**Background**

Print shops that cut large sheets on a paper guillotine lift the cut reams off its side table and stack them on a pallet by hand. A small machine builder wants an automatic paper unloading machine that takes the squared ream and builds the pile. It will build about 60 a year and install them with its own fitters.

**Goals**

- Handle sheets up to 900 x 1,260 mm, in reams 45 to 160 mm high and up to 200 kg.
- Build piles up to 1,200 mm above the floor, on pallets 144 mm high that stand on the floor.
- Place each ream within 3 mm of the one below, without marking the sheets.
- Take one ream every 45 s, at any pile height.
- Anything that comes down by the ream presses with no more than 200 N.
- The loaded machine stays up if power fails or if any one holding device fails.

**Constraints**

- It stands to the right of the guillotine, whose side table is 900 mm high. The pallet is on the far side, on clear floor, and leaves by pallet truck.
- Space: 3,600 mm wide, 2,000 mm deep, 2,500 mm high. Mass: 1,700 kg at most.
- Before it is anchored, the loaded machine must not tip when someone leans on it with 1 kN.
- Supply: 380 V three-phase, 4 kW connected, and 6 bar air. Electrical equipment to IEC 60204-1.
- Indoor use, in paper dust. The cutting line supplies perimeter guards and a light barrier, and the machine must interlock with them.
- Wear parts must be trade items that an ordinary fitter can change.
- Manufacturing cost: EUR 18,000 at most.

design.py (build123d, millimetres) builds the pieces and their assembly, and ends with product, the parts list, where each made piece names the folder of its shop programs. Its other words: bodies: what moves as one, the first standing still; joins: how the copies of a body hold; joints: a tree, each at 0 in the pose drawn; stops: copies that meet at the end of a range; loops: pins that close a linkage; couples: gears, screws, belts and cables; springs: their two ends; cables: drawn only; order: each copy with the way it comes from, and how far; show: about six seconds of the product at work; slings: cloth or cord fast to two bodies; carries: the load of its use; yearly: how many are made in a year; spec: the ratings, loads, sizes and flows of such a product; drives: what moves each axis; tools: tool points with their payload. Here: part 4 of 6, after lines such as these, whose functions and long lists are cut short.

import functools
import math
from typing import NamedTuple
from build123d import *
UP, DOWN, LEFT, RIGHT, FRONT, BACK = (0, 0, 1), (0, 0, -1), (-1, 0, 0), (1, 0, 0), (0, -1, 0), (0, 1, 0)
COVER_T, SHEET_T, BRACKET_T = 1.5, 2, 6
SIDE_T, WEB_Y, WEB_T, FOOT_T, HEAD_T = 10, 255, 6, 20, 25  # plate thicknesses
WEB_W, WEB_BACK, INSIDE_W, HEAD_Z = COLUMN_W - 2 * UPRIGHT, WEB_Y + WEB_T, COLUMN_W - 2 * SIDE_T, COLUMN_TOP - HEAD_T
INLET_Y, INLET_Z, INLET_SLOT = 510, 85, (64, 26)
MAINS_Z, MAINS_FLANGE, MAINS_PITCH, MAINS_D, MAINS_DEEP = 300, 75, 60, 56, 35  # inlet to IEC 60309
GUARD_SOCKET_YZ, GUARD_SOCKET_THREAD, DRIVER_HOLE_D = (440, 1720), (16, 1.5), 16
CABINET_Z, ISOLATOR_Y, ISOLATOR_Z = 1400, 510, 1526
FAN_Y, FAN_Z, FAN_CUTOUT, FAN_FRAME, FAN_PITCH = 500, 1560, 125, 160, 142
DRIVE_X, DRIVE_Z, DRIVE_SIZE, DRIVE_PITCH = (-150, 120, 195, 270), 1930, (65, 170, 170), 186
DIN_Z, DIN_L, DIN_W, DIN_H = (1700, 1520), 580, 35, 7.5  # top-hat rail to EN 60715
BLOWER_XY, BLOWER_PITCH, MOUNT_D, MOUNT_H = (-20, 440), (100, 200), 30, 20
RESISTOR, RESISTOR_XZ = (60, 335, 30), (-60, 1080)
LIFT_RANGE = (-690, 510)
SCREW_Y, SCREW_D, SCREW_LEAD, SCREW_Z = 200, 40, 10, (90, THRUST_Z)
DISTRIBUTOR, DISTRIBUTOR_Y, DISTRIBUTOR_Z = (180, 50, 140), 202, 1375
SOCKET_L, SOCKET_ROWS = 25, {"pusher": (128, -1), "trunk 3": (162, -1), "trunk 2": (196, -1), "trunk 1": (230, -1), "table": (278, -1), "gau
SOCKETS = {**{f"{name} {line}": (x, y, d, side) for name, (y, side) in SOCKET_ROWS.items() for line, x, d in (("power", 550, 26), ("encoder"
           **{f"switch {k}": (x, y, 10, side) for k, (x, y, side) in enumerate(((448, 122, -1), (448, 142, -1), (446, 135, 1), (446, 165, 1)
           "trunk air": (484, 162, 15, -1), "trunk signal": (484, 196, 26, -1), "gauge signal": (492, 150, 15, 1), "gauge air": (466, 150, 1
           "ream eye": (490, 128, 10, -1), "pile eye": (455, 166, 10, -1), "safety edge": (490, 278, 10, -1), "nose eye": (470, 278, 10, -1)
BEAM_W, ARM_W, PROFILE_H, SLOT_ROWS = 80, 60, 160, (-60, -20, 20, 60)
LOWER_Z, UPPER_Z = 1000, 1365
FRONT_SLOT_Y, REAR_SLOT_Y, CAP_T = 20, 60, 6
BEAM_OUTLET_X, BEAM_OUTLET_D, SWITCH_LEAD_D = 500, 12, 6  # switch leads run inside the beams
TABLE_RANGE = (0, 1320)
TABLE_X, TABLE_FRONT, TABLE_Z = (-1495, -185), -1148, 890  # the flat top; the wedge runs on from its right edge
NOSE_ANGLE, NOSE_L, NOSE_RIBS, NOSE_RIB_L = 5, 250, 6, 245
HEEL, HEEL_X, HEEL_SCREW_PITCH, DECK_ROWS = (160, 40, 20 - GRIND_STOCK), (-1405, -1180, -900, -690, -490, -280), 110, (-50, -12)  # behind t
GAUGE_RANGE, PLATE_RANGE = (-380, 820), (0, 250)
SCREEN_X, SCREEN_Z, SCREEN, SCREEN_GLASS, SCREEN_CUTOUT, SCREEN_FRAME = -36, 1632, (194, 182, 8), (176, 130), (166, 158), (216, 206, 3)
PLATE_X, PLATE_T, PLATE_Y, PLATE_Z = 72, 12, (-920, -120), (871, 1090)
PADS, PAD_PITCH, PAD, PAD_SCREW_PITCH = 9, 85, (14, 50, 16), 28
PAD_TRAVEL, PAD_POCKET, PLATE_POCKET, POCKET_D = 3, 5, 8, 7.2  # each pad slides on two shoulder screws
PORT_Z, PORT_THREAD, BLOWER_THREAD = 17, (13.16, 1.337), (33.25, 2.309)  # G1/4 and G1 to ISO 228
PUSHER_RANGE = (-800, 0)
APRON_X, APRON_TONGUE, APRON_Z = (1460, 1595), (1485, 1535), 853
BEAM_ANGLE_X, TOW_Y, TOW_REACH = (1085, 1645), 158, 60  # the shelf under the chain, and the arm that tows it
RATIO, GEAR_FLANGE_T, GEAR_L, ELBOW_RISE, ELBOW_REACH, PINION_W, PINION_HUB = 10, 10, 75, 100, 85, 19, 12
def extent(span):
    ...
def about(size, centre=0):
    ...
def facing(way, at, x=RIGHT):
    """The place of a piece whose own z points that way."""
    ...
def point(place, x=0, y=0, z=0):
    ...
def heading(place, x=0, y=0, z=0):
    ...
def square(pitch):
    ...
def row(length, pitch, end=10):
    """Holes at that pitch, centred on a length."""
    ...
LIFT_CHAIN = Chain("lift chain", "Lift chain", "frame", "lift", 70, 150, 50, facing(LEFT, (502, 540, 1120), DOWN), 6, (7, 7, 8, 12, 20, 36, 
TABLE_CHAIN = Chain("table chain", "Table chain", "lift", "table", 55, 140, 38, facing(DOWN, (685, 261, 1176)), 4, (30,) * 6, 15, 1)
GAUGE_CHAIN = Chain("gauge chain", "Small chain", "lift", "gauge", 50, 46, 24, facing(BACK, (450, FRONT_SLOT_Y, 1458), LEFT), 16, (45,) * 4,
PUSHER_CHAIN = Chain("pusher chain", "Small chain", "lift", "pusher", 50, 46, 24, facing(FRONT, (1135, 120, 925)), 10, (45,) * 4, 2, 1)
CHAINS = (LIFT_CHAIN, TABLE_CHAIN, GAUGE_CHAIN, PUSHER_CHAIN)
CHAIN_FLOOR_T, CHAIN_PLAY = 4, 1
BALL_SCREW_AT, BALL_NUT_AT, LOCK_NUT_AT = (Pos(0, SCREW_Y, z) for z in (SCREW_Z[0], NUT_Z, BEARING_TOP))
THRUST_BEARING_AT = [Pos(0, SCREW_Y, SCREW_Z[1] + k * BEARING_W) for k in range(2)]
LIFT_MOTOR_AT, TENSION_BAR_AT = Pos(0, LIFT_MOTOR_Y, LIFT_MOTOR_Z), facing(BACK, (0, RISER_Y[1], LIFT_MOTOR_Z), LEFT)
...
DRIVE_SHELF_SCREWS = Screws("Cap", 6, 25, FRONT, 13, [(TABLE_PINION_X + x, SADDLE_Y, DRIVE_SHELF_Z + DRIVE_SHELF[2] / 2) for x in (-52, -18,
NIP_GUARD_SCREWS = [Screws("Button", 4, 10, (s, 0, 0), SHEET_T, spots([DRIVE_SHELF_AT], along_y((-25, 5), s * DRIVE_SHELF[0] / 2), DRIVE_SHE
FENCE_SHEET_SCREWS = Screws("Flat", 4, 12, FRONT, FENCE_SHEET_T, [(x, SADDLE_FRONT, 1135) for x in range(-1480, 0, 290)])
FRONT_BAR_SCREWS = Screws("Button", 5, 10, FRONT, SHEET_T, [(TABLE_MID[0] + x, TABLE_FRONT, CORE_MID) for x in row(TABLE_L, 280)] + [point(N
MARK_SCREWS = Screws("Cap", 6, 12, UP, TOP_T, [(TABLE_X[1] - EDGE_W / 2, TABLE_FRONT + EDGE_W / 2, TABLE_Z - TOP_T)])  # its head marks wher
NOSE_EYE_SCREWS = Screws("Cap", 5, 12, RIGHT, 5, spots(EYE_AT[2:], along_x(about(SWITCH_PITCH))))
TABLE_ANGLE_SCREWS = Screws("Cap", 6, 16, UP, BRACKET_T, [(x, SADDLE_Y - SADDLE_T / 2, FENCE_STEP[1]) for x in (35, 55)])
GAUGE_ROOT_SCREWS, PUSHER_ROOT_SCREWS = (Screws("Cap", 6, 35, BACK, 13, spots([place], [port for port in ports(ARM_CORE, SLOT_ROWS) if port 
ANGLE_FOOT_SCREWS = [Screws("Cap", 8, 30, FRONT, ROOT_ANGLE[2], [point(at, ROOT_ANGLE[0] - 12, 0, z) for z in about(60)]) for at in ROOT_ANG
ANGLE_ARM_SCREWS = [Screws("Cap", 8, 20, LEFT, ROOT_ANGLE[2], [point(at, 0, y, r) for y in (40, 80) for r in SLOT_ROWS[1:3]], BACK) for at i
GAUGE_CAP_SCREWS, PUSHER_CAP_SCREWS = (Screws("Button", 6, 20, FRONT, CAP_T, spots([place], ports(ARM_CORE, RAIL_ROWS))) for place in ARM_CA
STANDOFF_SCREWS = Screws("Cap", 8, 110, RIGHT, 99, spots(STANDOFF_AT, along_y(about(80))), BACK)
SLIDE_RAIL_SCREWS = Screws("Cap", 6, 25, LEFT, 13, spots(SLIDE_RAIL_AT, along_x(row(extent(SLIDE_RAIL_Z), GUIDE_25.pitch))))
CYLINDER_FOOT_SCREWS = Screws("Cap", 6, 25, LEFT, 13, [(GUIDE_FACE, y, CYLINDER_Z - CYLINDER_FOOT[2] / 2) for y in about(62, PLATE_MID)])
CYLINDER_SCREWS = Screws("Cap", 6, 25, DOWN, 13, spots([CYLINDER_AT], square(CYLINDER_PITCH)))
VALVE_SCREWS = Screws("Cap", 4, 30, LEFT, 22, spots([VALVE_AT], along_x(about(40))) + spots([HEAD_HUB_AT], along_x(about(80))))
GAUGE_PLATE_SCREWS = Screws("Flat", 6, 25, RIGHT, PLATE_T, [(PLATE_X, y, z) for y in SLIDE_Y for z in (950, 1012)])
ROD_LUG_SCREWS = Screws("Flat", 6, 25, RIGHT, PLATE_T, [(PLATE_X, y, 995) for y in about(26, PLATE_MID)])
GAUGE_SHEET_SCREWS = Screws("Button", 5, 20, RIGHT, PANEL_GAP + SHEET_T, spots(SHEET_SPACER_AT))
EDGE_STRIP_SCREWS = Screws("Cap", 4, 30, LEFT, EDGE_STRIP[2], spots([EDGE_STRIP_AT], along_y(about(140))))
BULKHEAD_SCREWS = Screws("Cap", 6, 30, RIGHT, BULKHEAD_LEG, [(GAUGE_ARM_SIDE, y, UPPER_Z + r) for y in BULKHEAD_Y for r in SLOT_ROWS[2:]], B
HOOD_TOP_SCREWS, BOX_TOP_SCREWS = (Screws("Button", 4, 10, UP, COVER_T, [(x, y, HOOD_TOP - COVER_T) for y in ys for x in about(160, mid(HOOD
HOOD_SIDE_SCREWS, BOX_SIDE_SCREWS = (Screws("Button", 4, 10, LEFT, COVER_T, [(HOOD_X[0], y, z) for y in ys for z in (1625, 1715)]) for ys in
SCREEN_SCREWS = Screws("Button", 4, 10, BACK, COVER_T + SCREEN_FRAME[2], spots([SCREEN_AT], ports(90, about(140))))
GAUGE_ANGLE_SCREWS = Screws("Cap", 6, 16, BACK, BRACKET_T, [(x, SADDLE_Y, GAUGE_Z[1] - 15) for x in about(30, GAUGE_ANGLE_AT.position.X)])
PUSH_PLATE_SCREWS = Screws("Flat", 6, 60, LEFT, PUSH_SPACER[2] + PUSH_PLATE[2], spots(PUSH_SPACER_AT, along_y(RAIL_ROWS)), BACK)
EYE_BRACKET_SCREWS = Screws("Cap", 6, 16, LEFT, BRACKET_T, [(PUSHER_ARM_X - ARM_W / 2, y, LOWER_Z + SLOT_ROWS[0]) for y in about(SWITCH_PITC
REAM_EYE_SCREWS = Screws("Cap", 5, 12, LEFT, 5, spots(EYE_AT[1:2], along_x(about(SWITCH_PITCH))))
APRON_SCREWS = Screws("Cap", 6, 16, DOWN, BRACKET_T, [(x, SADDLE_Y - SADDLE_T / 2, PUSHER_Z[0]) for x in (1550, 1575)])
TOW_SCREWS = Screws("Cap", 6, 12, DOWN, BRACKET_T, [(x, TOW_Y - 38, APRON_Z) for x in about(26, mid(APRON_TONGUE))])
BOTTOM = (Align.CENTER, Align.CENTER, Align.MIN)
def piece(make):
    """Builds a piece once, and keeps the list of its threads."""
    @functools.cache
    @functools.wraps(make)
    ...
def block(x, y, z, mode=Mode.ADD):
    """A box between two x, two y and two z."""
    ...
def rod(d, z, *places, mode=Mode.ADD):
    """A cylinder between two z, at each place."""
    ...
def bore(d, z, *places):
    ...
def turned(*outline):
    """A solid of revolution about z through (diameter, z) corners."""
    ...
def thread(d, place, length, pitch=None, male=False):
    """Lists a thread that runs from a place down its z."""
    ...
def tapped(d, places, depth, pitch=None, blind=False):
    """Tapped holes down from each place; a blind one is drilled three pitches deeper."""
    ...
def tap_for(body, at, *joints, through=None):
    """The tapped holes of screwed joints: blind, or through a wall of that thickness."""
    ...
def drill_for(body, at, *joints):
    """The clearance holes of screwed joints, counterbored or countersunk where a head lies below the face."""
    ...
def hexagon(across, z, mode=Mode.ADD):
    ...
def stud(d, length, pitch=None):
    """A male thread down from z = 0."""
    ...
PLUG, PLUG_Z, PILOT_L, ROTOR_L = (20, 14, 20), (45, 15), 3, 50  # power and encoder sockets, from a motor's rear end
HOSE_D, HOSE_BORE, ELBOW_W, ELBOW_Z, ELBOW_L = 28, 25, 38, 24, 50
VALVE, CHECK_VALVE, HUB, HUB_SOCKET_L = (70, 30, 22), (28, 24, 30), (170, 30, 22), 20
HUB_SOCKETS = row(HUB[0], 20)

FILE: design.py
@piece
def make_signal_hub():
    with BuildPart() as hub:
        Box(*HUB, align=BOTTOM)
        for x in HUB_SOCKETS:  # seven M8 sockets and the M12 of the trunk, each with its plug
            rod(15 if x == HUB_SOCKETS[-1] else 10, (0, HUB_SOCKET_L), facing(FRONT, (x, -HUB[1] / 2, HUB[2] / 2)))
        drill_for(hub, HEAD_HUB_AT, VALVE_SCREWS)
    return hub.part


@piece
def make_distributor():
    with BuildPart() as box:
        Box(*DISTRIBUTOR, align=BOTTOM)
        block(about(20, DISTRIBUTOR_EAR), about(DISTRIBUTOR[1] + 36), (0, 3))
        for x, y, d, side in SOCKETS.values():  # each socket with its plug
            rod(d, (0, DISTRIBUTOR[1] / 2 + SOCKET_L), DISTRIBUTOR_AT.inverse() * facing((0, 0, side), (x, y, DISTRIBUTOR_Z)))
        drill_for(box, DISTRIBUTOR_AT, DISTRIBUTOR_SCREWS)
    return box.part


SCREEN_DEEP, GLASS_RISE, CONTACT_DEEP = 40, 7, 42


@piece
def make_touchscreen():
    with BuildPart() as panel:
        with BuildSketch():
            RectangleRounded(*SCREEN[:2], 4)
        extrude(amount=SCREEN[2])
        block(about(SCREEN_CUTOUT[0] - 2), about(SCREEN_CUTOUT[1] - 2), (-SCREEN_DEEP, 0))
        block(about(SCREEN_GLASS[0] + 3), about(SCREEN_GLASS[1] + 3, GLASS_RISE), (SCREEN[2] - 1, SCREEN[2]), Mode.SUBTRACT)
        tap_for(panel, SCREEN_AT, SCREEN_SCREWS, through=6.5)
    return panel.part


@piece
def make_screen_glass():
    with BuildPart() as glass:
        block(about(SCREEN_GLASS[0]), about(SCREEN_GLASS[1], GLASS_RISE), (SCREEN[2] - 1, SCREEN[2]))
    return glass.part


def button(*head):
    with BuildPart() as knob:
        add(turned((0, -16), (22, -16), *head))
        thread(22, Location(), 16, 1, male=True)
    return knob.part


STOP_COLLAR = (52, 22.2, 12)


@piece
def make_stop_button():
    seat = STOP_COLLAR[2]
    return button((22, seat), (29, seat), (29, seat + 6), (40, seat + 8), (40, seat + 16), (32, seat + 20), (0, seat + 21))


@piece
def make_start_button():
    return button((22, 0), (30, 0), (30, 8), (28, 10), (23, 10), (23, 12), (0, 12))


@piece
def make_contact_block():
    with BuildPart() as contacts:
        rod(32, (-20, -COVER_T))
        block(about(22), about(22), (-CONTACT_DEEP, -20))
        tapped(22, [Pos(0, 0, -COVER_T)], 17, 1)
    return contacts.part


ISOLATOR = 64


@piece
def make_isolator():
    with BuildPart() as switch:
        block(about(ISOLATOR), about(ISOLATOR), (-SIDE_T - ISOLATOR, -SIDE_T))
        block(about(8), about(8), (-SIDE_T, 19))
        tap_for(switch, ISOLATOR_AT, ISOLATOR_SCREWS, KNOB_SCREWS, through=10)
    return switch.part


@piece
def make_isolator_plate():
    with BuildPart() as plate:
        with BuildSketch():
            RectangleRounded(ISOLATOR + 8, ISOLATOR + 8, 8)
        extrude(amount=3)
        rod(56, (0, 8))
        bore(12, (0, 8))
        drill_for(plate, ISOLATOR_AT, ISOLATOR_SCREWS)
    return plate.part


@piece
def make_isolator_knob():
    with BuildPart() as knob:
        block(about(14), about(62), (8, 34))
        fillet(knob.edges().group_by(Axis.Z)[-1], 4)
        rod(54, (8, 20))
        block(about(8.1), about(8.1), (8, 19), Mode.SUBTRACT)
        drill_for(knob, ISOLATOR_AT, KNOB_SCREWS)
    return knob.part


@piece
def make_inlet_grommet():
    with BuildPart() as grommet:
        for grow, z in ((0, (-SIDE_T, 0)), (3, (0, 2)), (3, (-SIDE_T - 2, -SIDE_T))):
            with BuildSketch(Plane.XY.offset(z[0])):
                SlotOverall(INLET_SLOT[0] + grow, INLET_SLOT[1] + grow, rotation=90)
            extrude(amount=extent(z))
        bore(6, (-SIDE_T - 2, 2))
    return grommet.part


@piece
def make_mains_inlet():
    with BuildPart() as inlet:
        Box(MAINS_FLANGE, MAINS_FLANGE, 4, align=BOTTOM)
        rod(MAINS_D, (-MAINS_DEEP, 60))
        bore(MAINS_D - 6, (23, 60))
        rod(5, (23, 58), *PolarLocations(13.25, 5).locations)
        drill_for(inlet, MAINS_AT, MAINS_SCREWS)
    return inlet.part


@piece
def make_guard_socket():
    with BuildPart() as socket:  # M12 to IEC 61076-2-101
        hexagon(19, (0, 5))
        rod(15, (0, 16))
        bore(12, (7, 16))
        stud(GUARD_SOCKET_THREAD[0], SIDE_T, GUARD_SOCKET_THREAD[1])
    return socket.part


def grommet(seat, hole, t):
    with BuildPart() as rubber:
        add(turned((hole, 3), (seat + 5, 3), (seat + 5, 0), (seat, 0), (seat, -t), (seat + 1, -t), (seat - 1, -t - 3), (hole, -t - 3)))
    return rubber.part


@piece
def make_lead_grommet():
    return grommet(SWITCH_LEAD_D + 4, 4, HEAD_T)


HOLE_PLUG_AT = [facing(BACK, (spot.position.X, WEB_BACK, spot.position.Z)) for spot in UPPER_BEAM_SCREWS.spots if spot.position.Z > CABINET_Z]


@piece
def make_blind_grommet():
    return grommet(DRIVER_HOLE_D, 0, WEB_T)


@piece
def make_braking_resistor():
    w, length, h = RESISTOR
    with BuildPart() as resistor:  # the loaded lift gives back 700 W for up to 12 s on its way down; the web is the heat sink
        Box(w, length, 3, align=BOTTOM)
        Box(w, length - 40, h, align=BOTTOM)
        drill_for(resistor, RESISTOR_AT, RESISTOR_SCREWS)
    return resistor.part


def make_edge_trim(w, h, t):
    with BuildPart() as trim:
        for grow, z, mode in ((0, (-t, 0), Mode.ADD), (5, (0, 3), Mode.ADD), (0.8, (-t - 3, -t), Mode.ADD), (-2.5, (-t - 3, 3), Mode.SUBTRACT)):
            with BuildSketch(Plane.XY.offset(z[0])):
                RectangleRounded(w + 2 * grow, h + 2 * grow, 10 + grow)
            extrude(amount=extent(z), mode=mode)
    return trim.part


FAN_DEEP = 60


@piece
def make_filter_fan():
    with BuildPart() as fan:
        Box(FAN_FRAME, FAN_FRAME, 4, align=BOTTOM)
        block(about(FAN_CUTOUT - 4), about(FAN_CUTOUT - 4), (-FAN_DEEP, 8))
        bore(FAN_CUTOUT - 12, (-FAN_DEEP, 2))
        with GridLocations(0, 12, 1, 9):
            block(about(108), about(5), (2, 8), Mode.SUBTRACT)
        drill_for(fan, FAN_AT, FAN_SCREWS)
    return fan.part


@piece
def make_servo_drive():
    with BuildPart() as drive:
        Box(*DRIVE_SIZE, align=BOTTOM)
        Box(DRIVE_SIZE[0], DRIVE_PITCH + 14, 3, align=BOTTOM)
        with Locations((DRIVE_SIZE[0] / 2, 0, 70)), Locations(*[(0, 0, z) for z in row(130, 12)]):  # cooling fins
            Box(24, DRIVE_SIZE[1], 8, mode=Mode.SUBTRACT)
        drill_for(drive, DRIVE_AT[0], DRIVE_SCREWS)
    return drive.part


@piece
def make_din_rail():
    with BuildPart() as hat:
        block(about(DIN_L), about(DIN_W), (DIN_H - 1, DIN_H))
        block(about(DIN_L), about(27), (0, DIN_H))
        block(about(DIN_L), about(25), (1, DIN_H), Mode.SUBTRACT)
        drill_for(hat, DIN_AT[0], DIN_SCREWS)
    return hat.part


PLC, SUPPLY, SAFETY_RELAY, BRAKE_RELAY = (150, 90, 85), (60, 120, 105), (45, 100, 105), (23, 100, 105)
BREAKER, CONTACTOR, TERMINALS = (54, 85, 70), (45, 80, 85), (160, 60, 48)


@functools.cache
def make_rail_device(w, h, deep):
    """Switchgear that snaps onto a top-hat rail."""
    with BuildPart() as device:
        block(about(w), about(h), (-3, deep - 20))
        block(about(w), about(h - 30), (0, deep))
        block(about(w), about(DIN_W + 0.1), (-1.05, 0), Mode.SUBTRACT)
        block(about(w), about(DIN_W - 1), (-3, 0), Mode.SUBTRACT)
    return device.part


BLOWER_AXIS_Z, BLOWER_OUTLET, BLOWER_PLUG = 150, (100, 100, 290), (-40, 0, 250)
AIR_VALVE, AIR_VALVE_L, AIR_VALVE_AT, COIL = (56, 56, 80), 115, BLOWER_AT * Pos(BLOWER_OUTLET), 36
HOSE_CLIP_AT = [AIR_VALVE_AT * Pos(0, 0, AIR_VALVE_L), facing(RIGHT, point(ELBOW_AT, ELBOW_L, 0, ELBOW_Z), UP)]


@piece
def make_blower():
    axis = facing(RIGHT, (0, 0, BLOWER_AXIS_Z))
    with BuildPart() as blower:
        Box(BLOWER_PITCH[0] + 30, BLOWER_PITCH[1] + 30, 8, align=BOTTOM)
        block((-65, 80), about(150), (8, 70))  # silencers
        rod(140, (-160, 65), axis)  # motor
        with Locations(axis):
            add(turned((0, 65), (250, 65), (270, 80), (270, 125), (250, 140), (170, 140), (150, 125), (0, 125)))
        block(about(80, BLOWER_PLUG[0]), about(80), (BLOWER_AXIS_Z, BLOWER_PLUG[2]))  # terminal box
        rod(44, (BLOWER_AXIS_Z, BLOWER_OUTLET[2]), BLOWER_OUTLET[:2])
        tapped(BLOWER_THREAD[0], [Pos(BLOWER_OUTLET)], 20, BLOWER_THREAD[1])
        rod(36, (0, 50), facing(LEFT, (-65, 40, 40)))  # relief valve: it opens while all nozzles are shut
        drill_for(blower, BLOWER_AT, BLOWER_SCREWS)
    return blower.part


@piece
def make_air_valve():
    w, _, h = AIR_VALVE
    with BuildPart() as valve:  # at rest it vents both table and blower, so the film is gone at once while the blower runs on
        Box(*AIR_VALVE, align=BOTTOM)
        stud(BLOWER_THREAD[0], 16, BLOWER_THREAD[1])
        rod(HOSE_D, (0, AIR_VALVE_L))
        block((0, w / 2 + COIL), about(COIL), about(COIL, h / 2))
        rod(40, (0, 60), facing(FRONT, (0, -w / 2, h / 2)))  # vent silencer
        bore(HOSE_BORE - 1, (-16, AIR_VALVE_L))
    return valve.part


@piece
def make_rubber_mount():
    with BuildPart() as mount:
        rod(MOUNT_D, (0, MOUNT_H))
        rod(8, (-16, 0))
        thread(8, Location(), 16, male=True)
        tapped(8, [Pos(0, 0, MOUNT_H)], 9)
    return mount.part


def air_unit_body():
    block(about(86), (-20, 40), (0, 3))
    block(about(50), about(40), (3, 53))


@piece
def make_regulator():
    with BuildPart() as unit:
        air_unit_body()
        rod(40, (-100, 0), facing(BACK, (0, 0, 28)))  # filter bowl
        rod(32, (0, 65), facing(BACK, (0, 0, 28)))  # knob
        drill_for(unit, REGULATOR_AT, REGULATOR_SCREWS)
    return unit.part


@piece
def make_dump_valve():
    with BuildPart() as unit:
        air_unit_body()
        rod(20, (-60, 0), facing(BACK, (0, 0, 28)))  # silencer
        block(about(COIL), (0, 20 + COIL), about(COIL, 28))
        drill_for(unit, DUMP_VALVE_AT, REGULATOR_SCREWS)
    return unit.part


# ---------------------------------------------------------------- order of assembly
def copies(name, *numbers):
    """Name-1 to Name-n for one number, Name-a to Name-b for two."""
    first, last = numbers if len(numbers) == 2 else (1, numbers[0])
    return [f"{name}-{k}" for k in range(first, last + 1)]


def put(names, way=None, travel=80, **words):
    return [{"put": [names] if isinstance(names, str) else list(names), **({"from": way, "travel": travel} if way else {}), **words}]


def fasten(*joints, only=slice(None)):
    return [step for joint in joints for step in put(joint.copies[only], joint.way, joint.length + joint.d + 4)]


def fasten_round(joint, centre, travel=30):
    """The screws of a flange, one by one: each is brought in from the side, above or below the body in the middle."""
    return [step for name, spot in zip(joint.copies, joint.spots) for step in
            put(name, path=[heading(spot, z=travel)] + [(0, 0, math.copysign(100, spot.position.Z - centre.position.Z))] * (joint.way == FRONT))]


def slide_in(way, travel, *nuts):
    return put([name for names in nuts for name in names], way, travel)


def group(name, steps, way=None, travel=80, **words):
    return [{"group": name, "steps": steps}] + put(f"@{name}", way, travel, **words)


def members(steps):
    return [name for step in steps for name in (members(step["steps"]) if "group" in step else step["put"]) if not name.startswith("@")]


def chain_copies(chain):
    """The names of a chain's two ends, and of its links."""
    before = [other for other in CHAINS[:CHAINS.index(chain)] if other.link == chain.link]
    first = sum(len(other.angles()) - 1 for other in before)
    return copies(f"{chain.link} end", 2 * len(before) + 1, 2 * len(before) + 2), copies(f"{chain.link} link", first + 1, first + len(chain.angles()) - 1)


def chain_end(chain, end, joints):
    return put(chain_copies(chain)[0][end], joints[end].way, 40) + fasten(joints[end])


class RackDrive(NamedTuple):
    axis: str
    k: int
    size: str
    number: int
    key: str

    def copy(self, part):
        return f"{self.size} {part}-{self.number}"

    def output(self):
        return [self.copy("reducer output"), self.key, self.copy("pinion"), f"Set screw-{self.k + 1}"]

    def input(self):
        return [self.copy("rotor"), self.copy("reducer input"), f"Set screw-{self.k + 4}"]

    def steps(self):
        k = self.k
        geared = (put([self.copy(part) for part in ("reducer", "reducer input", "reducer output")]) + put(self.key, heading(OUTPUT_AT[k], x=1), 20)
                  + put(self.copy("pinion"), heading(OUTPUT_AT[k], z=1), 50) + put(f"Set screw-{k + 1}", heading(SET_SCREW_AT[k], z=1), 20))
        return (group(f"{self.axis} reducer", geared, REDUCER_SCREWS[k].way) + fasten_round(REDUCER_SCREWS[k], REDUCER_AT[k])
                + put([self.copy("motor"), self.copy("rotor")], MOTOR_SCREWS[k].way, 45) + fasten_round(MOTOR_SCREWS[k], MOTOR_AT[k])
                + put(f"Set screw-{k + 4}", heading(SET_SCREW_AT[k + 3], z=1), 32))


RACK_DRIVES = (RackDrive("table", 0, "Table", 1, "Key 6x20-3"), RackDrive("gauge", 1, "Arm", 1, "Key 5x20-1"), RackDrive("pusher", 2, "Arm", 2, "Key 5x20-2"))

COLUMN_STEPS = (
    put("Base plate-1") + put(copies("Lock nut M16", 10), UP) + fasten(BASE_LEVELLERS)
    + group("column", put("Column web-1") + put("Upright-1", LEFT) + put("Upright-2", RIGHT) + put(["Column foot-1", "Cabinet floor-1"], BACK) + put("Left side plate-1", LEFT)
            + put("Right side plate-1", RIGHT) + put("Chain plate-1", RIGHT) + put(copies("Dowel", 2), UP), UP, 120) + fasten(FOOT_SCREWS)
    + group("outrigger", put("Outrigger-1") + put("Outrigger foot-1", DOWN), UP, 120)
    + fasten(OUTRIGGER_SCREWS) + put(copies("Lock nut M16", 11, 12), UP) + fasten(TOE_LEVELLERS)
    + put("Perforated panel-1", FRONT, 60) + fasten(VENT_SCREWS) + put(copies("Lift switch", 2), FRONT) + put(copies("Barrel nut", 2), FRONT)
    + put(copies("Lift rail", 2), FRONT) + fasten(LIFT_RAIL_SCREWS) + put(copies("Lift block", 4), UP, 1320)
    + put("Window grommet-1", RIGHT, 30) + put("Floor grommet-1", UP, 30) + put(copies("Panel spacer", 4), BACK)
    + group("switchgear", put("Mounting panel-1") + put(copies("DIN rail", 2) + copies("Servo drive", 4), BACK) + fasten(DIN_SCREWS, DRIVE_SCREWS)
            + put(["PLC-1", "Power supply-1", "Safety relay-1", "Brake relay-1", "Breaker-1", "Terminals-1"] + copies("Contactor", 3), BACK), BACK, 400) + fasten(PANEL_SCREWS))
# The screw gets its nut, bearings, head plate and brake on the bench, and is craned in braked.
SCREW_STEPS = (
    group("ball screw", put(["Ball screw-1", "Ball nut-1"]) + put("Nut bracket-1", UP, 1450) + fasten(BALL_NUT_SCREWS) + put(copies("Buffer", 7, 8), UP)
          + group("boss", put("Screw boss-1") + put("Ring buffer-1", UP), DOWN, 120) + put(["Foot bearing inner-1", "Foot bearing outer-1"], DOWN) + put("Circlip-1", DOWN)
          + group("head", put("Head plate-1") + put(copies("Post", 4) + copies("Motor riser", 2) + ["Bearing housing-1", "Lead grommet-1"], UP)
                  + fasten(HEAD_POST_SCREWS, RISER_SCREWS, HOUSING_SCREWS), UP, 200)
          + put(["Thrust bearing inner-1", "Thrust bearing outer-1"], UP, 200) + put(["Thrust bearing inner-2", "Thrust bearing outer-2"], UP, 200) + put("Shaft nut-1", UP, 160)
          + put("Brake seat-1", UP, 160) + fasten(BRAKE_SEAT_SCREWS) + put("Key 8x20-1", RIGHT, 15) + put(["Screw brake-1", "Brake disc-1"], UP, 160) + fasten(BRAKE_SCREWS)
          + put("Brake circlip-1", UP, 100), path=[(0, 0, 40), (0, -600, 0)])
    + fasten(HEAD_SCREWS) + put(copies("Stop lug", 2), FRONT) + fasten(LUG_SCREWS))
# The blocks stand on props until the carriage is screwed to them, so they find their own places on the rails. The boss is tightened last.
CARRIAGE_STEPS = (
    group("carriage", put("Lift carriage-1") + put(copies("Dowel", 3, 6), FRONT) + put(copies("Carriage rib", 2) + ["Switch flag-1"], BACK) + fasten(RIB_SCREWS, FLAG_SCREWS), FRONT, 200)
    + fasten(LIFT_BLOCK_SCREWS, NUT_BRACKET_SCREWS))
LOWER_BEAM_STEPS = (
    group("lower beam", put("Lower beam-1") + put(copies("Nut bar", 10), RIGHT, 3050)
            + slide_in(RIGHT, 3050, LOWER_BEAM_SCREWS.nuts, TABLE_RACK_SCREWS.nuts, PUSHER_RACK_SCREWS.nuts, STOP_SCREWS.nuts[:4], STOP_SCREWS.nuts[8:], SWITCH_SCREWS.nuts[:4],
                       SWITCH_SCREWS.nuts[8:], TRAY_BRACKET_SCREWS.nuts, BEAM_ANGLE_SCREWS.nuts, HANGING_SCREWS.nuts)
            + put(copies("Lower rail", 2), FRONT) + fasten(LOWER_RAIL_SCREWS) + put("Table rack-1", UP) + put("Pusher rack-1", FRONT) + fasten(TABLE_RACK_SCREWS, PUSHER_RACK_SCREWS), FRONT)
    + fasten(LOWER_BEAM_SCREWS) + put(copies("Proximity switch", 2) + copies("Proximity switch", 5, 6), FRONT) + fasten(SWITCH_SCREWS, only=slice(4)) + fasten(SWITCH_SCREWS, only=slice(8, 12))
    + put(["Beam angle-1"] + copies("Tray bracket", 3), BACK) + fasten(BEAM_ANGLE_SCREWS, TRAY_BRACKET_SCREWS) + put("Nose bar spacer-1", FRONT)
    + group("nose bar", put("Nose bar-1") + put("Nose bar flange-1", BACK) + put("Nose bar cap-1", FRONT) + put("Wear strip-1", UP) + fasten(WEAR_STRIP_SCREWS), FRONT) + fasten(NOSE_SCREWS))
UPPER_BEAM_STEPS = (
    group("upper beam", put("Upper beam-1") + put(copies("Nut bar", 11, 16), RIGHT, 1850)
          + slide_in(RIGHT, 1850, UPPER_BEAM_SCREWS.nuts, GAUGE_RACK_SCREWS.nuts, STOP_SCREWS.nuts[4:8], SWITCH_SCREWS.nuts[4:8], GAUGE_CHAIN_SCREWS[0].nuts)
          + put(copies("Upper rail", 2), FRONT) + put("Gauge rack-1", FRONT) + fasten(UPPER_RAIL_SCREWS, GAUGE_RACK_SCREWS), FRONT)
    + fasten(UPPER_BEAM_SCREWS) + put(copies("Proximity switch", 3, 4), FRONT) + fasten(SWITCH_SCREWS, only=slice(4, 8)))
HEAD_STEPS = (
    group("lift motor", put("Motor plate-1") + put(["Lift motor-1", "Lift rotor-1"], DOWN) + put(LIFT_MOTOR_SCREWS.copies, DOWN, 250)
          + put("Key 6x20-2", RIGHT, 15) + put("Motor pulley-1", UP) + put("Set screw-8", LEFT, 20), UP, 260)
    + put(copies("Washer M8", 4), UP) + fasten(MOTOR_PLATE_SCREWS) + put("Key 6x20-1", RIGHT, 15) + put("Screw pulley-1", UP) + put("Set screw-7", LEFT, 20)
    + put("Lift belt-1", in_place="wound")  # the endless belt is laid over the flanges with the motor slid forward, while the screw's brake holds the lift
    + put("Tension bar-1", BACK) + fasten(TENSION_BAR_SCREWS, DRAW_SCREWS)
    + put("Belt guard-1", UP, 200) + fasten(GUARD_SCREWS))


def stop(k, *buffers, way=FRONT):
    fitted = [step for n in buffers for step in put(f"Buffer-{n}", heading(BUFFER_AT[n - 1], z=1))]
    return group(f"stop {k}", put(f"Stop block-{k}") + fitted, way, 60) + put(f"Stop dowel-{k}", FRONT) + fasten(STOP_SCREWS, only=slice(2 * k - 2, 2 * k))

TABLE_STEPS = group(
    "table", put("Fence plate-1") + put(copies("Fence heel", len(HEEL_X)), BACK) + put(copies("Guide block", 8) + copies("Dog", 2), BACK) + fasten(TABLE_BLOCK_SCREWS, TABLE_DOG_SCREWS)
    + group("duct", put("Air duct-1") + put("Hose elbow-1", BACK) + put("Gland nut-1", FRONT) + put("Hose clip-2", RIGHT), BACK) + fasten(DUCT_SCREWS)
    + put("Drive shelf-1", BACK) + fasten(DRIVE_SHELF_SCREWS)
    + group("deck", put("Table top-1") + put(["Table spine-1", "Table edge bar-1"], DOWN) + put(copies("Table end bar", 2) + copies("Table rib", 6), DOWN)
            + put(copies("Nose rib", NOSE_RIBS), DOWN) + put("Table bottom-1", DOWN) + put(copies("Air nozzle", len(NOZZLE_AT)) + ["Duct gasket-1"], UP, 20), DOWN) + fasten(DECK_SCREWS)
    + put("Table angle-1", UP) + fasten(TABLE_ANGLE_SCREWS) + chain_end(TABLE_CHAIN, 1, TABLE_CHAIN_SCREWS), RIGHT, 3300)
TABLE_TRIM_STEPS = (
    put(copies("Nip guard", 2), UP) + fasten(*NIP_GUARD_SCREWS) + RACK_DRIVES[0].steps()
    + put("Fence sheet-1", FRONT) + put("Front bar-1", FRONT) + fasten(FENCE_SHEET_SCREWS, FRONT_BAR_SCREWS, MARK_SCREWS) + put("Safety edge-1", DOWN)
    + put("Photo sensor-2", RIGHT) + fasten(NOSE_EYE_SCREWS))
PLATE_STEPS = (
    put("Rod nut-1", DOWN, 40) + put("Rod coupler-1", DOWN, 40) + put("Rod nut-2", DOWN, 40)
    + group("gauge plate", put("Gauge plate-1") + put(copies("Slide bar", 2) + ["Rod lug-1", "Edge strip-1"], LEFT) + fasten(GAUGE_PLATE_SCREWS, ROD_LUG_SCREWS, EDGE_STRIP_SCREWS)
            + put(copies("Slide rail", 2), LEFT) + fasten(SLIDE_RAIL_SCREWS) + put(copies("Pad spring", PADS), DOWN) + put(copies("Gauge pad", PADS), DOWN)
            + put(copies("Shoulder screw", 2 * PADS), DOWN), DOWN, 260)
    + put(copies("Panel spacer", 5, 8), RIGHT) + put("Gauge sheet-1", RIGHT) + fasten(GAUGE_SHEET_SCREWS))
GAUGE_STEPS = group(
    "gauge head", put("Gauge carriage-1") + put(copies("Guide block", 9, 12) + copies("Dog", 3, 4), BACK) + fasten(GAUGE_BLOCK_SCREWS, GAUGE_DOG_SCREWS)
    + put(copies("Spring pin", 2), FRONT) + put("Gauge arm-1", FRONT) + fasten(GAUGE_ROOT_SCREWS)
    + slide_in(FRONT, 900, ANGLE_ARM_SCREWS[0].nuts, STANDOFF_SCREWS.nuts, BULKHEAD_SCREWS.nuts) + put("Arm cap-1", FRONT) + fasten(GAUGE_CAP_SCREWS)
    + put("Root angle-1", LEFT) + fasten(ANGLE_FOOT_SCREWS[0], ANGLE_ARM_SCREWS[0])
    + put(copies("Bulkhead", 2), UP, 120) + fasten(BULKHEAD_SCREWS) + put("Gauge angle-1", BACK) + fasten(GAUGE_ANGLE_SCREWS) + chain_end(GAUGE_CHAIN, 1, GAUGE_CHAIN_SCREWS)
    + put(copies("Standoff", 2), RIGHT)
    + group("plate guide", put("Guide plate-1") + put(copies("Guide block", 17, 20) + ["Cylinder foot-1"], RIGHT) + fasten(SLIDE_BLOCK_SCREWS, CYLINDER_FOOT_SCREWS)
            + put(["Cylinder-1", "Piston rod-1"], UP, 330) + fasten(CYLINDER_SCREWS) + put("Check valve-1", FRONT, 30) + put(["Valve-1", "Signal hub-1"], LEFT) + fasten(VALVE_SCREWS), RIGHT)
    + fasten(STANDOFF_SCREWS) + PLATE_STEPS, RIGHT, 1350)
HOOD_STEPS = (
    RACK_DRIVES[1].steps() + put("Hood-1", UP, 480) + put("Hood side-1", LEFT) + fasten(HOOD_TOP_SCREWS, HOOD_SIDE_SCREWS)
    + group("screen box", put("Screen box-1") + put("Screen frame-1", FRONT) + put(["Touchscreen-1", "Screen glass-1"], FRONT) + fasten(SCREEN_SCREWS)
            + put("Stop collar-1", FRONT) + put(["Stop button-1", "Start button-1"], FRONT) + put(copies("Contact block", 2), BACK), FRONT, 120) + fasten(BOX_TOP_SCREWS, BOX_SIDE_SCREWS))
PUSHER_STEPS = group(
    "pusher", put("Pusher carriage-1") + put(copies("Guide block", 13, 16) + copies("Dog", 5, 6), BACK) + fasten(PUSHER_BLOCK_SCREWS, PUSHER_DOG_SCREWS)
    + put(copies("Spring pin", 3, 4), FRONT) + put("Pusher arm-1", FRONT) + fasten(PUSHER_ROOT_SCREWS)
    + slide_in(FRONT, 1050, ANGLE_ARM_SCREWS[1].nuts, PUSH_PLATE_SCREWS.nuts, EYE_BRACKET_SCREWS.nuts) + put("Arm cap-2", FRONT) + fasten(PUSHER_CAP_SCREWS)
    + put(["Root angle-2", "Eye bracket-1"], LEFT) + fasten(ANGLE_FOOT_SCREWS[1], ANGLE_ARM_SCREWS[1], EYE_BRACKET_SCREWS)
    + put(copies("Pusher spacer", 4) + ["Photo sensor-1"], LEFT) + fasten(REAM_EYE_SCREWS) + put(copies("Pusher plate", 2), LEFT) + fasten(PUSH_PLATE_SCREWS)
    + put("Pusher apron-1", DOWN) + put("Tow arm-1", BACK) + fasten(APRON_SCREWS, TOW_SCREWS) + chain_end(PUSHER_CHAIN, 1, PUSHER_CHAIN_SCREWS), RIGHT, 300) + RACK_DRIVES[2].steps()
BEAM_TRIM_STEPS = (
    stop(2, 2, 5) + stop(3, 3) + stop(4, 4) + stop(5, 6, way=RIGHT)
    + put(["Beam cap-1", "Beam cap-3"], LEFT, 30) + put(["Beam cap-2", "Beam cap-4"], RIGHT) + fasten(LEFT_CAP_SCREWS, RIGHT_CAP_SCREWS)
    + put(["Sensor hanger-1", "Pile finger-1"], DOWN) + fasten(HANGING_SCREWS) + put("Pile sensor-1", FRONT) + fasten(PILE_EYE_SCREWS)
    + group("chain arm", put("Chain arm-1") + put("Chain plate-2", RIGHT) + put(copies("Post", 5, 6), RIGHT) + fasten(JUNCTION_POST_SCREWS) + chain_end(LIFT_CHAIN, 1, LIFT_CHAIN_SCREWS), RIGHT)
    + fasten(CHAIN_ARM_SCREWS) + put("Distributor-1", RIGHT) + fasten(DISTRIBUTOR_SCREWS) + chain_end(GAUGE_CHAIN, 0, GAUGE_CHAIN_SCREWS)
    + chain_end(PUSHER_CHAIN, 0, PUSHER_CHAIN_SCREWS) + put("Chain tray-1", UP, 40) + fasten(TRAY_SCREWS) + put("Tray angle-1", UP) + fasten(TRAY_ANGLE_SCREWS) + chain_end(TABLE_CHAIN, 0, TABLE_CHAIN_SCREWS)
    + put("Junction cover-1", RIGHT, 180) + fasten(JUNCTION_COVER_SCREWS))
CABINET_STEPS = (
    group("bellows", put(["Bellows-1", "Bellows frame-1", "Bellows frame-2"]) + put("Bellows shelf-1", DOWN) + fasten(BELLOWS_FOOT_SCREWS), path=[(0, 0, 300), (0, -200, 0)])
    + fasten(SHELF_SCREWS) + put("Bellows hanger-1", UP) + fasten(HANGER_SCREWS, BELLOWS_TOP_SCREWS)
    + chain_end(LIFT_CHAIN, 0, LIFT_CHAIN_SCREWS)
    + [step for chain in CHAINS for link in chain_copies(chain)[1] for step in put(link, in_place="threaded")]  # the links snap over each other's pins
    + put(copies("Rubber mount", 4), UP, 30) + group("blower", put("Blower-1") + put("Air valve-1", UP), BACK, 400) + put(BLOWER_SCREWS.copies, UP, 330) + put("Hose clip-1", UP)
    + put("Braking resistor-1", BACK) + fasten(RESISTOR_SCREWS) + put(["Regulator-1", "Dump valve-1"], BACK) + fasten(REGULATOR_SCREWS) + put("Inlet grommet-1", RIGHT, 30)
    + put(["Mains inlet-1", "Guard socket-1"], LEFT) + put("Earth lug-1", UP) + put("Toothed washer-1", UP) + fasten(MAINS_SCREWS, EARTH_SCREWS) + put(copies("Blind grommet", 4), BACK, 30)
    + put("Isolator-1", LEFT, 30) + put("Isolator plate-1", RIGHT) + fasten(ISOLATOR_SCREWS) + put("Isolator knob-1", RIGHT) + put("Filter fan-1", LEFT) + fasten(KNOB_SCREWS, FAN_SCREWS)
    + put("Cabinet roof-1", UP, 200) + put(["Cabinet lid-1", "Rear cover-1"], BACK) + fasten(ROOF_SCREWS, LID_SCREWS, REAR_COVER_SCREWS))
ORDER = (COLUMN_STEPS + SCREW_STEPS + HEAD_STEPS + CARRIAGE_STEPS + fasten(BOSS_SCREWS) + LOWER_BEAM_STEPS + stop(1, 1) + TABLE_STEPS + TABLE_TRIM_STEPS
         + UPPER_BEAM_STEPS + GAUGE_STEPS + HOOD_STEPS + PUSHER_STEPS + BEAM_TRIM_STEPS + CABINET_STEPS)

# ---------------------------------------------------------------- bodies and joints
PAD_BODIES = [f"pad {k + 1}" for k in range(PADS)]
BODIES = {"frame": ["Base plate-1"],
          "lift screw": ["Ball screw-1", "Foot bearing inner-1", "Circlip-1", *copies("Thrust bearing inner", 2), "Shaft nut-1",
                         "Key 8x20-1", "Brake disc-1", "Brake circlip-1", "Key 6x20-1", "Screw pulley-1", "Set screw-7"],
          "lift rotor": ["Lift rotor-1", "Key 6x20-2", "Motor pulley-1", "Set screw-8"],
          **{f"{drive.axis} pinion": drive.output() for drive in RACK_DRIVES},
          **{f"{drive.axis} rotor": drive.input() for drive in RACK_DRIVES},
          **{body: [pad] for body, pad in zip(PAD_BODIES, copies("Gauge pad", PADS))}}
for _body, _names in (("plate", ["Piston rod-1"] + members(PLATE_STEPS)),
                      ("lift", ["Ball nut-1", "Nut bracket-1", *copies("Lift block", 4), *copies("Buffer", 7, 8), "Bellows shelf-1", "Bellows frame-1"]
                       + members(fasten(BALL_NUT_SCREWS, BELLOWS_FOOT_SCREWS, SHELF_SCREWS) + CARRIAGE_STEPS + LOWER_BEAM_STEPS + UPPER_BEAM_STEPS + stop(1, 1) + BEAM_TRIM_STEPS)),
                      ("table", members(TABLE_STEPS + TABLE_TRIM_STEPS)), ("gauge", members(GAUGE_STEPS + HOOD_STEPS)), ("pusher", members(PUSHER_STEPS))):
    BODIES[_body] = [name for name in _names if not any(name in taken for taken in BODIES.values())]


def chain_bodies(chain):
    return [chain.on] + [f"{chain.name} {k}" for k in range(1, len(chain.angles()))] + [chain.axis]


BODIES |= {body: [link] for chain in CHAINS for body, link in zip(chain_bodies(chain)[1:], chain_copies(chain)[1])}


def slide(name, on, at, axis, span, **words):
    return {"name": name, "type": "slide", "on": on, "moves": name, "at": point(at), "axis": axis, "range": span, **words}


def hinge(name, on, at, **words):
    return {"name": name, "type": "hinge", "on": on, "moves": name, "at": point(at), "axis": heading(at, z=1), **words}


PLATE_UP = {"plate": PLATE_RANGE[1]}
# Each range is its axis's whole stroke. Those of table, gauge head and pusher overlap, and the PLC keeps them apart
JOINTS = [slide("lift", "frame", BALL_NUT_AT, UP, LIFT_RANGE), slide("table", "lift", TABLE_BLOCK_AT[0], RIGHT, TABLE_RANGE, after=PLATE_UP),
          slide("gauge", "lift", GAUGE_BLOCK_AT[0], RIGHT, GAUGE_RANGE, after=PLATE_UP), slide("plate", "gauge", CYLINDER_AT, UP, PLATE_RANGE),
          slide("pusher", "lift", PUSHER_BLOCK_AT[0], RIGHT, PUSHER_RANGE), *[slide(body, "plate", at, UP, (0, PAD_TRAVEL)) for body, at in zip(PAD_BODIES, PAD_AT)],
          hinge("lift screw", "frame", THRUST_BEARING_AT[1]), hinge("lift rotor", "frame", LIFT_MOTOR_AT),
          *[hinge(f"{drive.axis} pinion", drive.axis, REDUCER_AT[drive.k]) for drive in RACK_DRIVES],
          *[hinge(f"{drive.axis} rotor", drive.axis, MOTOR_AT[drive.k]) for drive in RACK_DRIVES],
          *[hinge(body, on, place, range=(-angle - CHAIN_PLAY, max(chain.bend) + CHAIN_PLAY - angle), limp=True) for chain in CHAINS
            for on, body, place, angle in zip(chain_bodies(chain), chain_bodies(chain)[1:-1], chain.places()[1:], chain.angles())]]
COUPLES = [{"follows": "lift screw", "drive": "lift", "ratio": -360 / SCREW_LEAD, "between": ["Ball screw-1", "Ball nut-1"], "unit": True},
           {"follows": "lift rotor", "drive": "lift screw", "between": ["Motor pulley-1", "Screw pulley-1"], "belt": "Lift belt-1"},
           *[{"follows": f"{drive.axis} pinion", "drive": drive.axis, "ratio": -math.degrees(1 / PINION_R[drive.k]),
              "between": [drive.copy("pinion"), f"{drive.axis.title()} rack-1"], "unit": True} for drive in RACK_DRIVES],
           *[{"follows": f"{drive.axis} rotor", "drive": f"{drive.axis} pinion", "ratio": RATIO,
              "between": [drive.copy("reducer input"), drive.copy("reducer output")], "unit": True} for drive in RACK_DRIVES]]
STOPS = [{"joint": joint, "at": at, "between": pair} for joint, span, pairs in (
    ("lift", LIFT_RANGE, (["Ball nut-1", "Ring buffer-1"], ["Buffer-7", "Stop lug-1"])), ("table", TABLE_RANGE, (["Dog-1", "Buffer-1"], ["Dog-2", "Buffer-2"])),
    ("gauge", GAUGE_RANGE, (["Dog-3", "Buffer-3"], ["Dog-4", "Buffer-4"])), ("pusher", PUSHER_RANGE, (["Dog-5", "Buffer-5"], ["Dog-6", "Buffer-6"])),
    *[(body, (0, PAD_TRAVEL), ([f"Gauge pad-{k}", f"Shoulder screw-{2 * k}"], [f"Gauge pad-{k}", "Gauge plate-1"])) for k, body in enumerate(PAD_BODIES, 1)],
    ("plate", PLATE_RANGE, (["Piston rod-1", "Cylinder-1"],) * 2)) for at, pair in zip(span, pairs)]  # the lift meets both stop lugs together


def joined(how, first, *others):
    return [[other, first, how] for other in others]


# Screws on the lift and its carriages are set in threadlocker, and the air duct and the fence's foot are bedded in flange sealant; neither is drawn
JOINS = (  # welds are MAG fillets; the stainless table is TIG welded with 308L wire; the beads are not drawn
    joined("weld", "Column web-1", *copies("Upright", 2), "Column foot-1", "Cabinet floor-1")
    + joined("weld", "Left side plate-1", "Upright-1", "Column foot-1", "Cabinet floor-1") + joined("weld", "Right side plate-1", "Upright-2", "Column foot-1", "Cabinet floor-1", "Chain plate-1")
    + joined("weld", "Outrigger-1", "Outrigger foot-1") + joined("weld", "Nose bar-1", "Nose bar flange-1", "Nose bar cap-1") + joined("weld", "Chain arm-1", "Chain plate-2")
    + [join for skin in ("Table top-1", "Table bottom-1") for join in joined("weld", skin, "Table spine-1", "Table edge bar-1", *copies("Table end bar", 2), *copies("Table rib", 6), *copies("Nose rib", NOSE_RIBS))]
    + joined("weld", "Fence plate-1", *copies("Fence heel", len(HEEL_X)))
    + [[f"Dowel-{k}", seat, "press"] for k, seat in enumerate(copies("Upright", 2) + ["Lift carriage-1"] * 4, 1)]
    + [[dowel, seat, "press"] for dowel, seat in zip(copies("Stop dowel", 5), copies("Stop block", 5))]
    + joined("weld", "Table spine-1", *copies("Table end bar", 2), *copies("Table rib", 6)) + joined("weld", "Table edge bar-1", *copies("Table end bar", 2))
    + joined("press", "Gauge carriage-1", *copies("Spring pin", 2)) + joined("press", "Pusher carriage-1", *copies("Spring pin", 3, 4))
    + [["Hose clip-1", "Air valve-1", "clamp"], ["Hose clip-2", "Hose elbow-1", "clamp"]]  # each spigot is drawn with the end of the hose on it
    + joined("press", "Table top-1", *copies("Air nozzle", len(NOZZLE_AT))) + joined("press", "Ball screw-1", "Foot bearing inner-1", *copies("Thrust bearing inner", 2))
    + [["Ring buffer-1", "Screw boss-1", "glue"], ["Safety edge-1", "Front bar-1", "glue"], ["Duct gasket-1", "Table top-1", "glue"]]
    + [["Screen glass-1", "Touchscreen-1", "glue"]] + joined("glue", "Bellows-1", *copies("Bellows frame", 2))  # both come bonded from their makers
    + joined("snap", "DIN rail-1", "PLC-1", "Power supply-1", "Safety relay-1", "Brake relay-1") + joined("snap", "DIN rail-2", "Breaker-1", "Terminals-1", *copies("Contactor", 3)))


def travel(axis, start, end, seconds):
    """An axis runs from start to end while its chain rolls on, link by link."""
    chain = next(chain for chain in CHAINS if chain.axis == axis)
    step, hinges = int(math.copysign(2 * chain.pitch, end - start)), chain_bodies(chain)[1:-1]
    bent = [name for name, first, last in zip(hinges, chain.angles(start), chain.angles(end)) if first or last]
    free = (bent[0], bent[-1])  # these two take up the chain's polygon effect
    return [{"move": {axis: at, **{name: now - drawn for name, now, drawn in zip(hinges, chain.angles(at), chain.angles()) if name not in free}},
             "seconds": seconds * step / (end - start), "steady": True} for at in range(start + step, end + step, step)]


def stripping(steps, gauge):
    """The plate rides on its pads along the flat, and down the wedge, as the table withdraws."""
    flat_ends = min(step["move"]["table"] for step in steps if step["move"]["table"] > gauge + PLATE_X - PAD[0] - TABLE_X[1])
    run_off = [min(max(flat_ends - step["move"]["table"], 0), NOSE_RIB_L) for step in steps]
    return [{**step, "move": {**step["move"], "plate": ON_TABLE - PAD_PRESSED - way * math.tan(math.radians(NOSE_ANGLE))}} for step, way in zip(steps, run_off)]


ON_TABLE, PAD_PRESSED = TABLE_Z - point(PAD_AT[0])[2] + PAD[2], 2
SHOW = ([{"move": PLATE_UP, "seconds": 0.5}] + travel("lift", 0, -280, 0.8) + travel("table", 0, 1100, 1.3) + travel("pusher", 0, -200, 0.4) + travel("gauge", 0, 300, 0.5)
        + [{"move": {"plate": ON_TABLE}, "seconds": 0.4}, {"move": {"plate": ON_TABLE - PAD_PRESSED, **dict.fromkeys(PAD_BODIES, PAD_PRESSED)}, "seconds": 0.1}]
        + stripping(travel("table", 1100, 0, 1.3), 300) + [{"move": {"plate": 0, **dict.fromkeys(PAD_BODIES, 0)}, "seconds": 0.1}]
        + travel("pusher", -200, 0, 0.4) + travel("gauge", 300, 0, 0.5) + travel("lift", -280, 0, 0.8))


# ---------------------------------------------------------------- cables
def run(body, d, *corner_points):
    """Points of a cable that runs straight from corner to corner and bends with four diameters of radius."""
    path = [Vector(corner) for corner in corner_points]
    ways = [(b - a).normalized() for a, b in zip(path, path[1:])]
    through = [(path[0], ways[0])]
    for before, corner, after, way_in, way_out in zip(path, path[1:], path[2:], ways, ways[1:]):
        setback = min(4 * d, 90) * math.tan(math.radians(way_in.get_angle(way_out)) / 2)
        through += [(corner - way_in * setback, way_in), (corner + way_out * setback, way_out)] if setback > 1 else [(corner, way_out)]
    return [[body, tuple(at), tuple(way)] for at, way in through + [(path[-1], ways[-1])]]


def cable(body, d, *corner_points, finish="black rubber"):
    return {"d": d, "finish": finish, "through": run(body, d, *corner_points)}


def towed(chain, lane, d, before, after, finish="black rubber"):
    """A cable through an energy chain, in a lane measured across it from its middle."""
    places = chain.places()
    links = [[body, point(place, chain.pitch / 2, 0, lane), heading(place, x=1)] for body, place in zip(chain_bodies(chain)[1:-1], places[1:])]
    return {"d": d, "finish": finish, "through": run(chain.on, d, *before, point(places[0], 10, 0, lane)) + links + run(chain.axis, d, point(places[-1], chain.pitch - 10, 0, lane), *after)}


def socket(at, servo, k, side=False):
    """The last two corners of a cable to a motor's power (0) or encoder (1) socket."""
    y, z = servo.flange / 2, PLUG_Z[k] - servo.length
    return [point(at, PLUG[0] / 2 + out, y + PLUG[1] / 2, z) if side else point(at, 0, y + PLUG[1] + out, z) for out in (42 + 14 * k, 0)]


def face_of(at, size, x=0, y=0):
    return point(at, x, y, size[2])


def wire(d, start, end, y=430):
    """A wire from the front of one device in the cabinet to the front of another."""
    y = max(y, start[1] + 5 * d, end[1] + 5 * d)
    return cable("frame", d, start, (start[0], y, start[2]), (end[0], y, end[2]), end)


POWER_D, ENCODER_D, SIGNAL_D, AIR_D, LEAD_D = 8, 6, 7, 6, 4
LIFT_LANE_X, REAR_RUN_Y, FRONT_RUN_Y = LIFT_CHAIN.start.position.X, LIFT_CHAIN.start.position.Y, LIFT_CHAIN.ends()[1].position.Y
DRIVE_BOTTOM = DRIVE_Z - DRIVE_SIZE[1] / 2
TABLE_RUN_Y, GAUGE_RUN_Z, PUSHER_RUN_Z = TABLE_CHAIN.ends()[1].position.Y, GAUGE_CHAIN.ends()[1].position.Z, PUSHER_CHAIN.ends()[1].position.Z
APRON_RUN_Z = APRON_Z + 13
AIR, HOSE = "blue plastic", "white plastic"


def plug(name, out=0):
    """The end of a plug on the distributor, or a point that far out from it."""
    x, y, _, side = SOCKETS[name]
    return x, y, DISTRIBUTOR_Z + side * (DISTRIBUTOR[1] / 2 + SOCKET_L + out)


def trunk(name, x, level, d, source, finish="black rubber"):
    """From inside the column through the lift chain to the distributor."""
    return towed(LIFT_CHAIN, LIFT_LANE_X - x, d, [*source, (*source[-1][:2], level), (x, REAR_RUN_Y, level)], [(x, FRONT_RUN_Y, 1240), plug(name, 20), plug(name)], finish)


def from_drive(x, y):
    return [(x, 420, DRIVE_BOTTOM), (x, 420, 1660), (x, y, 1480)]


def to_table(name, z, d, end):
    start = TABLE_CHAIN.start.position
    return towed(TABLE_CHAIN, start.Z - z, d, [plug(name), (*plug(name)[:2], z), (600, start.Y, z)], [(-30, TABLE_RUN_Y, z), (-200, -30, z), *end])


def to_gauge(name, x, lane, d, turn_x, end, finish="black rubber"):
    y, z = FRONT_SLOT_Y + lane, GAUGE_CHAIN.start.position.Z
    return towed(GAUGE_CHAIN, lane, d, [plug(name), (*plug(name)[:2], z), (x, 90, z), (x, y, z)], [(turn_x, y, GAUGE_RUN_Z), *end], finish)


def to_pusher(name, lane, d, turn_x, end):
    x, y, z = plug(name)[0], PUSHER_CHAIN.start.position.Y + lane, PUSHER_CHAIN.start.position.Z
    down = [(turn_x, y, PUSHER_RUN_Z), (turn_x, TOW_Y + 36, PUSHER_RUN_Z), (turn_x, TOW_Y + 36, APRON_RUN_Z)]
    return towed(PUSHER_CHAIN, -lane, d, [plug(name), plug(name, 20), (x, y, 1200), (x, y, z)], down + end)


def switch_lead(k, beam_z, lane):
    """From a switch into the beam, along its middle chamber, and out at the back to the distributor."""
    at, y, (x, socket_y, level) = SWITCH_AT[k].position, BEAM_W / 2, plug(f"switch {k}", 18 + 2 * lane)
    out_x, z, _ = point(Pos(BEAM_OUTLET_X, beam_z), *square(LEAD_D + 0.5)[lane])
    outlet = [(out_x, 98, z), (out_x, 98, z + 30), (x, 98, level - 30), (x, 98, level)] if beam_z == UPPER_Z else [(out_x, 100, z), (x, 100, 1200)]
    return cable("lift", LEAD_D, at, (at.X, y, at.Z), (out_x, y, z), *outlet, (x, socket_y, level), plug(f"switch {k}"))


def table_hose():
    """From the blower's valve through both large chains to the table's duct."""
    x, z, level, outlet, elbow = 456, 1219, 1290, point(HOSE_CLIP_AT[0]), point(ELBOW_AT, ELBOW_L, 0, ELBOW_Z)
    up = towed(LIFT_CHAIN, LIFT_LANE_X - x, HOSE_D, [outlet, (*outlet[:2], level), (x, REAR_RUN_Y, level)], [(x, FRONT_RUN_Y, z - 90)], HOSE)
    on = towed(TABLE_CHAIN, TABLE_CHAIN.start.position.Z - z, HOSE_D, [(x, FRONT_RUN_Y, z - 90), (x, FRONT_RUN_Y, z), (552, TABLE_CHAIN.start.position.Y, z)],
               [(-30, TABLE_RUN_Y, z), (-210, -40, z), (-700, -40, z), (-900, *elbow[1:]), elbow])
    return {**up, "through": up["through"] + on["through"][1:]}
